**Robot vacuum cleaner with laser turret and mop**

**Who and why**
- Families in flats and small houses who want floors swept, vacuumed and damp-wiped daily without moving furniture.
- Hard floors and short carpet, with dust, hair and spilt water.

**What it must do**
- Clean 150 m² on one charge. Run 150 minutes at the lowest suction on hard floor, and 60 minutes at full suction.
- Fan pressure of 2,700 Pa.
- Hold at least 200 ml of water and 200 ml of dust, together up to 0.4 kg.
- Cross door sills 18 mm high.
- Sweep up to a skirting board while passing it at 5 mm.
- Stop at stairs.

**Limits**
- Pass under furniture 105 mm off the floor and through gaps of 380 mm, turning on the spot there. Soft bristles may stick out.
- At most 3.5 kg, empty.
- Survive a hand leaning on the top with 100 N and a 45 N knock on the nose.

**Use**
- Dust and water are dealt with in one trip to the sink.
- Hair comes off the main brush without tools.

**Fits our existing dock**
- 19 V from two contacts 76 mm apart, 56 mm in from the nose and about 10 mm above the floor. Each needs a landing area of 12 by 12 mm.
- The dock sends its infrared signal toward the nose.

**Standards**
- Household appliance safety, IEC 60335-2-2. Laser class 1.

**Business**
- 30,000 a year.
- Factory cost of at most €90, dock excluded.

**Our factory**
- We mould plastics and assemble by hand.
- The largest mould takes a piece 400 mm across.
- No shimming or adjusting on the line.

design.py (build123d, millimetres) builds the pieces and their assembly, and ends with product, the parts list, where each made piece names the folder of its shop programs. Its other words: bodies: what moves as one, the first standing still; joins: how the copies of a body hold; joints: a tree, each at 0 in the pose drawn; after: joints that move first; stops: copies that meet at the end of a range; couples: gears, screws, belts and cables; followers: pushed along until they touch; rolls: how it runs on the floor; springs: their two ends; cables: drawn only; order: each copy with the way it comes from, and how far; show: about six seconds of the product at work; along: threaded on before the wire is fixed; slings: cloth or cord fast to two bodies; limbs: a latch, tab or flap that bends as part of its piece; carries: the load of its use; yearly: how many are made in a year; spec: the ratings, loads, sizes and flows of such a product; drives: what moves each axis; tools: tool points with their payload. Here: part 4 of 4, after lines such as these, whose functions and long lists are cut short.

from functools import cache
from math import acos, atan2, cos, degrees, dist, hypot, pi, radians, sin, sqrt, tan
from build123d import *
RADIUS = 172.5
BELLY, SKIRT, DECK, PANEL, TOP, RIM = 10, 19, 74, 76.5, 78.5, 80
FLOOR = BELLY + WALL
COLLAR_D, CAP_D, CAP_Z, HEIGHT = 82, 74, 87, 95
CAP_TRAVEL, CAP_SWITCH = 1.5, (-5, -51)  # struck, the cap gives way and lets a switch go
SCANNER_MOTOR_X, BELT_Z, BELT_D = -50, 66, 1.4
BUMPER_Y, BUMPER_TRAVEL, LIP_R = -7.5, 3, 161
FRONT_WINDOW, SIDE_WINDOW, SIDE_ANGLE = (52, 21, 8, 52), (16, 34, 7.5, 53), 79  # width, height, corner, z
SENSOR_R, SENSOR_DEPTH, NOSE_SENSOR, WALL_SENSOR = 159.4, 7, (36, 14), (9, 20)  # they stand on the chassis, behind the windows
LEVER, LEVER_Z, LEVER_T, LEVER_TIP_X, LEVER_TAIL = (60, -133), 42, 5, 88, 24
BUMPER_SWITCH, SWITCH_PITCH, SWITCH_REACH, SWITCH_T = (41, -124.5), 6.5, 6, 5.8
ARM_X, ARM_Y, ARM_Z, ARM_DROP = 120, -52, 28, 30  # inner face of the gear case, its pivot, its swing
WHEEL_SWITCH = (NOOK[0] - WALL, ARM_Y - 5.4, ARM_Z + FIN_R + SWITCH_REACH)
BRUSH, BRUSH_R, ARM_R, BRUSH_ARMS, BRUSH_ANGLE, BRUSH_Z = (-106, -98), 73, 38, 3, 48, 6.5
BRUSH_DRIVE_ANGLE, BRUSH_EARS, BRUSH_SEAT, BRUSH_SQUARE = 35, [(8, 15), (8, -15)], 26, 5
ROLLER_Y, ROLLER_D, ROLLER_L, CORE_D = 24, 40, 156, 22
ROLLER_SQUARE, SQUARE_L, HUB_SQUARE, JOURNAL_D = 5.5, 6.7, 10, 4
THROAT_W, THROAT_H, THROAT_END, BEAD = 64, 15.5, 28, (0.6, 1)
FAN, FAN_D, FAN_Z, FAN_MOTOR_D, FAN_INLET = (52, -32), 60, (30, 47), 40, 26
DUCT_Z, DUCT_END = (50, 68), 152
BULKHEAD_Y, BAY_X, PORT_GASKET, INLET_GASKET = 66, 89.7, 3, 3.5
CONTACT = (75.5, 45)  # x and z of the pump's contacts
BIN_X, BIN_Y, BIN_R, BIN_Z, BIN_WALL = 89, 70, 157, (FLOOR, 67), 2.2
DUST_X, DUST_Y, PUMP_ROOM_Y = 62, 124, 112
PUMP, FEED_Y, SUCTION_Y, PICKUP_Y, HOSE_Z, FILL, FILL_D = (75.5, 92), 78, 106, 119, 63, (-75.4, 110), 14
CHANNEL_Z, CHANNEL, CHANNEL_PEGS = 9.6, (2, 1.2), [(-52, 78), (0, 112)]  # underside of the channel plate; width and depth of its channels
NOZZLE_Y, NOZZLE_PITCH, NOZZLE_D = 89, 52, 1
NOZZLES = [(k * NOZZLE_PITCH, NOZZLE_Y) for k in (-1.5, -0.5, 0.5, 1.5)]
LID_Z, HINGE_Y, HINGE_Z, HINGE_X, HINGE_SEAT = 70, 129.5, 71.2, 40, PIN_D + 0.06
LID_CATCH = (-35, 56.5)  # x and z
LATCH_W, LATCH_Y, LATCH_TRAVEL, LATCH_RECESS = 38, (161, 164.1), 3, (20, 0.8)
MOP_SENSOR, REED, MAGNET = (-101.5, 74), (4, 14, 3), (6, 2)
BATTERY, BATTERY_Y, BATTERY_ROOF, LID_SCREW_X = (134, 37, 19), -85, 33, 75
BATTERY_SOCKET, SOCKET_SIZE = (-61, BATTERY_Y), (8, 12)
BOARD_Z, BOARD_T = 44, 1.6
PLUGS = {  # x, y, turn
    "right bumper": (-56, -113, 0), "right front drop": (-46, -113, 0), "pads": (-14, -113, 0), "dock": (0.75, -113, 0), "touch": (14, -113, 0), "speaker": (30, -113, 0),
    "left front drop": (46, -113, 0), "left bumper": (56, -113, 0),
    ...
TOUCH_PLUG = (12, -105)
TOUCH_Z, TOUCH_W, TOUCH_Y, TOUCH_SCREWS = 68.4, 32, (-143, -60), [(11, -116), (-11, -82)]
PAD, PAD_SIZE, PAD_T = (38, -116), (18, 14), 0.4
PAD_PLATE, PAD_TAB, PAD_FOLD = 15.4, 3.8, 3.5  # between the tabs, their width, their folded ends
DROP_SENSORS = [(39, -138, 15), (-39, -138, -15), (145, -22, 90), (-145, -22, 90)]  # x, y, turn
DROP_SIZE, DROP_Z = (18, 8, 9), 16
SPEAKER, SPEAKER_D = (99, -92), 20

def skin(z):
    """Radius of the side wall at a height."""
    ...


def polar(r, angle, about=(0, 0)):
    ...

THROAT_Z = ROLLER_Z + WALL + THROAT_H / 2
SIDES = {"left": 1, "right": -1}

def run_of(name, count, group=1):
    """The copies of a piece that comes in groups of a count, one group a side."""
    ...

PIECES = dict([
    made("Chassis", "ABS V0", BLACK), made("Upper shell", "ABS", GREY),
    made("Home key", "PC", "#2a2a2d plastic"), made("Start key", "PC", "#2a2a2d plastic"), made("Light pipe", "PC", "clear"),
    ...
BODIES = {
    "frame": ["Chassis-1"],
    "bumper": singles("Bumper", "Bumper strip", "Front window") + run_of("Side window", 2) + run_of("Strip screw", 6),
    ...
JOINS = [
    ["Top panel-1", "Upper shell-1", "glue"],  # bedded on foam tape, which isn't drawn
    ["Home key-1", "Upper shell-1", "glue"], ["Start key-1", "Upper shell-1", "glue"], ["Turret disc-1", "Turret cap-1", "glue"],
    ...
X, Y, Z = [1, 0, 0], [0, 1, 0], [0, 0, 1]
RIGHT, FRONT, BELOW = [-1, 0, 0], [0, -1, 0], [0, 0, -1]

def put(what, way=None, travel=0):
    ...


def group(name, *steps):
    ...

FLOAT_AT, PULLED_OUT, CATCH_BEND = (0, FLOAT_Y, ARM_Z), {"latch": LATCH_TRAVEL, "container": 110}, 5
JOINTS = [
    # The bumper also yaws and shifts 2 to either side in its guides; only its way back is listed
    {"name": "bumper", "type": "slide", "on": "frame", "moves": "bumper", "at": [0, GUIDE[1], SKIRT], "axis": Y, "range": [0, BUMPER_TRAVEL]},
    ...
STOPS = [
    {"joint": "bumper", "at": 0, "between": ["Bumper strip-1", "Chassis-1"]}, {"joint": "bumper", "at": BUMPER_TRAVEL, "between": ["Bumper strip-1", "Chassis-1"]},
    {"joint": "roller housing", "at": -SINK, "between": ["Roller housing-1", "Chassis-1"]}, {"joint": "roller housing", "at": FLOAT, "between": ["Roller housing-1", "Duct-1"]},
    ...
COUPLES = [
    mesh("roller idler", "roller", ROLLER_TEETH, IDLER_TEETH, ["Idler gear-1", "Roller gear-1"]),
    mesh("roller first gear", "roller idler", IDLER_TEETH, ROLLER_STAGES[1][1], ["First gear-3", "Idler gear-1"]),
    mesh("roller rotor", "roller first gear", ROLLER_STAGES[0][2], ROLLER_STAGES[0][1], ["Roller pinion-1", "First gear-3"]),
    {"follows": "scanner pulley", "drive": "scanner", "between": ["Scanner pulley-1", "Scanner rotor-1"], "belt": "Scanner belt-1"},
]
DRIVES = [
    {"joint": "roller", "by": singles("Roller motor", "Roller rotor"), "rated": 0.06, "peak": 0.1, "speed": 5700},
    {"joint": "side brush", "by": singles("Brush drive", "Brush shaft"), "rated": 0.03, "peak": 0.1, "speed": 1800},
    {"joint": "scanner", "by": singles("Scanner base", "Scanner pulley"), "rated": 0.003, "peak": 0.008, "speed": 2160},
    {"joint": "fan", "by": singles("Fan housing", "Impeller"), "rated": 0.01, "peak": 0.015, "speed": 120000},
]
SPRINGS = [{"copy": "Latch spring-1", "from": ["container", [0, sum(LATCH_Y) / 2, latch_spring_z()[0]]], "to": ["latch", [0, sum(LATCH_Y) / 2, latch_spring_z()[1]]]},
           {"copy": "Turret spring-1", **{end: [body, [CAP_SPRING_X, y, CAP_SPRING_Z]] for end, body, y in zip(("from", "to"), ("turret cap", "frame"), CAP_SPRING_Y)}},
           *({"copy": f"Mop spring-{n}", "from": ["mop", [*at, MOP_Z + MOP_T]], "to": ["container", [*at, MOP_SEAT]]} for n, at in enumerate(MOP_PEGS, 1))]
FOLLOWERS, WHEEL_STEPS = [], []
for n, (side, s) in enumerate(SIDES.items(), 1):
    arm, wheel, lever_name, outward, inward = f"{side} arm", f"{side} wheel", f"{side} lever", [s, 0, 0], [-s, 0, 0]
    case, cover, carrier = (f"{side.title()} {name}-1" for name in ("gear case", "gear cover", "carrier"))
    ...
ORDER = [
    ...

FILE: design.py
    put("@bumper", FRONT, 60), put("Bumper strip-1", BELOW, 30), put(run_of("Strip screw", 6), BELOW, 25),
    put("Battery pad-1", BELOW, 30), put("Battery-1", BELOW, 30), put("Battery lid-1", BELOW, 10), put(run_of("Battery lid screw", 2), BELOW, 15),
    # The roller goes up into the hood and is pushed along onto its square; for cleaning it comes out the same way
    {"put": ["@roller with cap"], "path": [[SQUARE_L, 0, 0], [0, 0, -40]]},
    put("@roller cover", BELOW, 22), put("@caster", BELOW, 40),
    # The arms are injected round the core and the tufts, which lie in the mould beforehand
    group("side brush", put("Brush core-1"), {"put": ["Brush arms-1"], "in_place": "poured"}, *(put(f"Brush tuft-{k + 1}", (*polar(1, BRUSH_ANGLE + 360 * k / BRUSH_ARMS), 0), 10) for k in range(BRUSH_ARMS))),
    put("Felt washer-1", BELOW, 12), put("@side brush", BELOW, 12), put("Brush screw-1", BELOW, 12),
    group("mop", put("Mop plate-1"), put("Mop cloth-1", BELOW, 3), put(run_of("Mop spring", 2) + ["Mop magnet-1"], Z, 20)),
    put("@mop", BELOW, 25),
]


def wire(d, colour, spots, bodies):
    """One wire, with its corners rounded."""
    runs = [b - a for a, b in zip(spots, spots[1:])]
    room = [run.length * (0.9 if k in (0, len(runs) - 1) else 0.48) for k, run in enumerate(runs)]
    ways = [run.normalized() for run in runs]
    through = [(bodies[0], spots[0], ways[0])]
    for k in range(1, len(runs)):
        reach = min(room[k - 1], room[k], 12)
        through += [(bodies[k], spots[k] - ways[k - 1] * reach, ways[k - 1]), (bodies[k], spots[k] + ways[k] * reach, ways[k])]
    through.append((bodies[-1], spots[-1], ways[-1]))
    return {"d": d, "finish": f"{colour} plastic", "through": [[body, list(spot), list(way)] for body, spot, way in through]}


def lead(d, colours, *corners, terminals=None):
    """Wires side by side through corners (x, y, z), each on the frame or on the body named after it. terminals: their pitch at the start."""
    spots, bodies = [Vector(*c[:3]) for c in corners], [c[3] if len(c) > 3 else "frame" for c in corners]
    across = []
    for a, b, c in zip(spots, spots[1:], spots[2:]):
        normal = (b - a).cross(c - b).normalized()
        across.append(-normal if across and normal.dot(across[-1]) < 0 else normal)
    steps = [across[0] * (terminals or d), *(way * d for way in across), across[-1] * d]
    return [wire(d, colour, [spot + step * (k - (len(colours) - 1) / 2) for spot, step in zip(spots, steps)], bodies) for k, colour in enumerate(colours)]


def into(plug, z, aside=0):
    """Down from a height into a socket of the main board; a single wire goes to the pin that lies so far aside."""
    x, y, _ = PLUGS[plug]
    return (x + aside, y, z), (x + aside, y, BOARD_Z + BOARD_T)


WIRES = ["red", "black", "white", "yellow", "blue", "green"]
PAIR, QUAD = WIRES[:2], WIRES[:4]
PAD_TAB_X, PAD_TAB_Z = PAD[0] - (PAD_SIZE[0] - PAD_FOLD) / 2, FLOOR + PAD_T
MOTOR_END, TOUCH_LEAD_Z = ARM_X - 33, TOUCH_Z + BOARD_T + 0.4
CABLES = [
    *lead(1.8, ["red", "white", "black"], (BATTERY_SOCKET[0] - 3.2, BATTERY_Y + 4, 37.5), (-78, -74, 37.5), (-78, -74, 64), *into("battery", 64)),
    *lead(1.4, PAIR, (-42.5, -27, 32, "roller housing"), (-31, -27, 32, "roller housing"), (-31, -29, 48), (-54, -30, 48), (-54, -31, 64), *into("roller", 64, 1)),
    *lead(1, PAIR, (-82, -85, BRUSH_SEAT + 34), (-82, -85, 67), *into("brush", 67)),
    *lead(1.3, QUAD, (45, -56, FAN_Z[1]), (45, -56, 62), *into("fan", 62)),
    *lead(0.9, QUAD, (-14, -31, 57), (-18, -41, 57), (-12, -90, 60), (-30, -90, 60), *into("scanner", 60)),
    *lead(1, PAIR, (SCANNER_MOTOR_X, -12.2, 56), (SCANNER_MOTOR_X, -22, 56), (-48, -60, 58), (-54, -92, 62), (-38, -92, 62), *into("scanner motor", 62, 0.75)),
    *lead(1, PAIR, (CONTACT[0], BULKHEAD_Y - 2, CONTACT[1]), (CONTACT[0], 56, CONTACT[1]), (96, 50, 44), (96, -32, 44), (86, -52, 57), *into("pump", 58)),
    *lead(1, PAIR, (80, BIN_Y + 4.25, CONTACT[1], "container"), (80, 80, CONTACT[1], "container"), (80, 80, 33, "container"), (79.3, 85.2, 33, "container")),
    *lead(0.9, WIRES[:5], (0, SENSOR_DEPTH - SENSOR_R, FRONT_WINDOW[3]), (0, -140, FRONT_WINDOW[3]), (0, -130, 62), *into("dock", 62, -0.75)),
    *lead(0.9, PAIR, (CAP_SWITCH[0] - 2.5, CAP_SWITCH[1] - 4, DECK - 3.4), (CAP_SWITCH[0] - 2.5, CAP_SWITCH[1] - 4, 63), (-7, -100, 63), (6, -100, 60), *into("turret", 60), terminals=5),
    *lead(0.9, PAIR, (MOP_SENSOR[0], MOP_SENSOR[1] - 6, FLOOR + REED[2]), (MOP_SENSOR[0], MOP_SENSOR[1] - 6, 54), (-88, 46, 58), (-80, -12, 66), (-62, -26, 68), *into("mop", 66)),
    *lead(0.8, WIRES[:5], (TOUCH_W / 2 - 1, TOUCH_PLUG[1], TOUCH_LEAD_Z), (26, TOUCH_PLUG[1], TOUCH_LEAD_Z), (26, TOUCH_PLUG[1], 61), (26, -72, 61), (12, -72, 61), *into("touch", 61)),
    *lead(0.9, PAIR, (*SPEAKER, FLOOR + 5.5), (*SPEAKER, 67), *into("speaker", 67)),
    *lead(1.3, ["red"], (-PAD_TAB_X, PAD[1], PAD_TAB_Z), (-PAD_TAB_X, PAD[1], 28), (-26, -123, 42), (-24, -122, 59), *into("pads", 59, -1)),
    *lead(1.3, ["black"], (PAD_TAB_X, PAD[1], PAD_TAB_Z), (PAD_TAB_X, PAD[1], 39), (-12, -123, 39), (-12, -124, 60), *into("pads", 60, 1)),
    *lead(1, WIRES, (MOTOR_END, ARM_Y + 2, 37.2, "left arm"), (81, ARM_Y + 2, 37.2, "left arm"), (83, -66, 42), (82, -74, 62), *into("left wheel", 62)),
    *lead(1, WIRES, (-MOTOR_END, ARM_Y, 37.5, "right arm"), (-79, ARM_Y, 37.5, "right arm"), (-80, ARM_Y, 62), *into("right wheel", 62)),
]
for side, s in SIDES.items():
    switch_x, switch_y = s * (WHEEL_SWITCH[0] - SWITCH_T / 2), WHEEL_SWITCH[1] - 2.5
    terminals = [(s * (BUMPER_SWITCH[0] + u), BUMPER_SWITCH[1] + 3.5) for u in (5, 0)]
    drop_x, drop_y = s * DROP_SENSORS[2][0], DROP_SENSORS[2][1]
    sensor_top = DROP_Z + DROP_SIZE[2]
    CABLES += [
        *lead(0.9, PAIR, (switch_x, switch_y, WHEEL_SWITCH[2] + 4.5), (switch_x, switch_y, 66), (s * 100, switch_y, 66), (s * 76, switch_y - 6, 69), *into(f"{side} switch", 57), terminals=5),
        *(lead(0.9, [colour], (*at, LEVER_Z + 3.4), (*at, z), *into(f"{side} bumper", z, s * pin))[0] for colour, at, z, pin in zip(PAIR, terminals, (54, 57), (-0.75, 0.75))),
        *lead(0.9, QUAD, (s * 41, -140.5, sensor_top), (s * 41, -140.5, 60), *into(f"{side} front drop", 60)),
        *lead(0.9, QUAD, (drop_x, drop_y, sensor_top), (drop_x, drop_y, 45), (drop_x, -60, 48), (s * 131, -91, 55), (s * 112, -102, 56), (s * 70, -102, 58), *into(f"{side} side drop", 58)),
        *lead(0.9, QUAD, (*polar(SENSOR_R - SENSOR_DEPTH, s * SIDE_ANGLE - 90), SIDE_WINDOW[3]), (s * 142, -30, 54), (s * 143, -60, 62), (s * 132, -92, 63), (s * 112, -106, 63), *into(f"{side} wall", 63)),
    ]

product = {
    "name": "Robot vacuum cleaner with laser turret and mop",
    "yearly": 30000,
    "pieces": PIECES, "bodies": BODIES, "joins": JOINS, "joints": JOINTS, "stops": STOPS, "couples": COUPLES, "followers": FOLLOWERS, "springs": SPRINGS, "drives": DRIVES,
    "limbs": [{"name": "dust flap", "of": "Dust flap-1", "box": [[-THROAT_W, -6, -1], [THROAT_W, THROAT_H, 2]], "at": [0, BIN_Y + BIN_WALL + 0.6, THROAT_Z + 7], "axis": X, "range": [0, 60]},
              {"name": "lid catch", "of": "Dust lid-1", "box": [[LID_CATCH[0] - 11, BIN_Y - 3, LID_CATCH[1] - 5], [LID_CATCH[0] + 11, BIN_Y + 1, LID_Z - 0.5]],
               "at": [LID_CATCH[0], BIN_Y - 0.85, LID_Z - 0.5], "axis": RIGHT, "range": [0, CATCH_BEND], "after": PULLED_OUT}],
    "slings": [["Bellows-1", "frame", "roller housing"]],  # a pleated sleeve that shears, not a strap
    # Each wheel has its own drive, and they steer by their difference; only one can be named here
    "rolls": {"along": FRONT, "wheels": [["left wheel", "Tyre-1"], ["right wheel", "Tyre-2"], ["caster roller", "Caster roller-1"]], "driven_by": "left wheel"},
    # Rails: 14.8 V from the battery through a 7 A fuse and a main switch (a MOSFET); 5 V 3 A from a step-down converter; 3.3 V 1 A from a regulator; 19 V from the dock's pads charges at 0.75 A.
    # The start key or the dock closes the main switch, and the controller holds it. Switched off, only the keys are fed, by a regulator of their own: under 0.1 mA.
    # Wheel motors: an H-bridge each, limited to 1 A; one lead of six wires each also feeds the Hall encoder (3.3 V, two timer inputs).
    # Roller motor: an H-bridge limited to 1 A, its current measured. Side brush (14.8 V): a low-side switch, its current measured, so that a jam stops it. Pump and scanner motor (5 V): a low-side switch each.
    # Fan: 14.8 V 1.7 A, speed command and pulse output. Scanner: 5 V through a switch of its own, and a serial line. Speaker: a class D amplifier on 5 V.
    # Drop, wall and nose sensors: 3.3 V, a pulse and an analogue input each. Dock receiver, bumper, turret and wheel switches, the mop's reed switch, keys: digital inputs.
    # The pump's winding, seen through the container's contacts, tells that the container is in: fan and roller wait for it, and the pump for the mop.
    # The start key or a lifted wheel stops the motors, and shorting them through the bridges brakes the wheels; the watchdog opens the main switch.
    # The leads of scanner, turret switch and keys have loops, so that the shell comes away far enough to unplug them. No lead goes to the bumper.
    "cables": CABLES,
    "tools": [{"on": "Tub-1", "at": [0, DUST_Y, 40], "payload_kg": 0.4}], "carries": [{"on": ["Tub-1"], "newtons": 4}],  # dust and water
    "order": ORDER,
    "show": [
        {"move": {"scanner": 360, "fan": 1440, "dust flap": 60}, "seconds": 0.8, "steady": True},
        {"move": {"left wheel": 540, "right wheel": 540, "side brush": 1080, "roller": 2160, "scanner": 1440, "fan": 5760}, "seconds": 2.6, "steady": True},
        {"move": {"bumper": BUMPER_TRAVEL, "side brush": 1260, "roller": 2520, "scanner": 1620, "fan": 6480}, "seconds": 0.4},
        {"move": {"bumper": 0, "left wheel": 360, "right wheel": 360, "caster": 180, "side brush": 1800, "roller": 3600, "scanner": 2160, "fan": 8640}, "seconds": 1.2},
        {"move": {"dust flap": 0, "latch": LATCH_TRAVEL}, "seconds": 0.3}, {"move": {"container": 110}, "seconds": 0.9},
    ],
    # 35 W is the draw at full suction. The 150 minutes hold at the lowest level, on a hard floor: fan 5.5 W at 12000 rpm, roller 4, wheels 2.5, scanner 2, logic 2, side brush 1; 17 W from nine tenths of 47 Wh.
    "spec": {"grams": 3000, "size": [2 * RADIUS, 2 * RADIUS, HEIGHT], "volts": 14.8, "watts": 35, "run_hours": 2.5,
             "loads": [{"on": "Top panel-1", "newtons": 100, "way": BELOW, "at": [0, -50, TOP]}, {"on": "Bumper-1", "newtons": 45, "way": Y, "at": [0, -skin(34), 34]}],  # a hand; running into a wall
             "flows": [{"of": "air", "bar": 0.027, "in": [0, ROLLER_Y + THROAT_END - 2, THROAT_Z], "out": [DUCT_END - 1, 52, sum(DUCT_Z) / 2], "open": {"dust flap": 60}, "bore": 6},
                       {"of": "water", "bar": 0.2, "in": [PUMP[0], PICKUP_Y, BIN_Z[0] + 1], "out": [*NOZZLES[0], CHANNEL_Z + 0.5], "bore": NOZZLE_D}]},
}
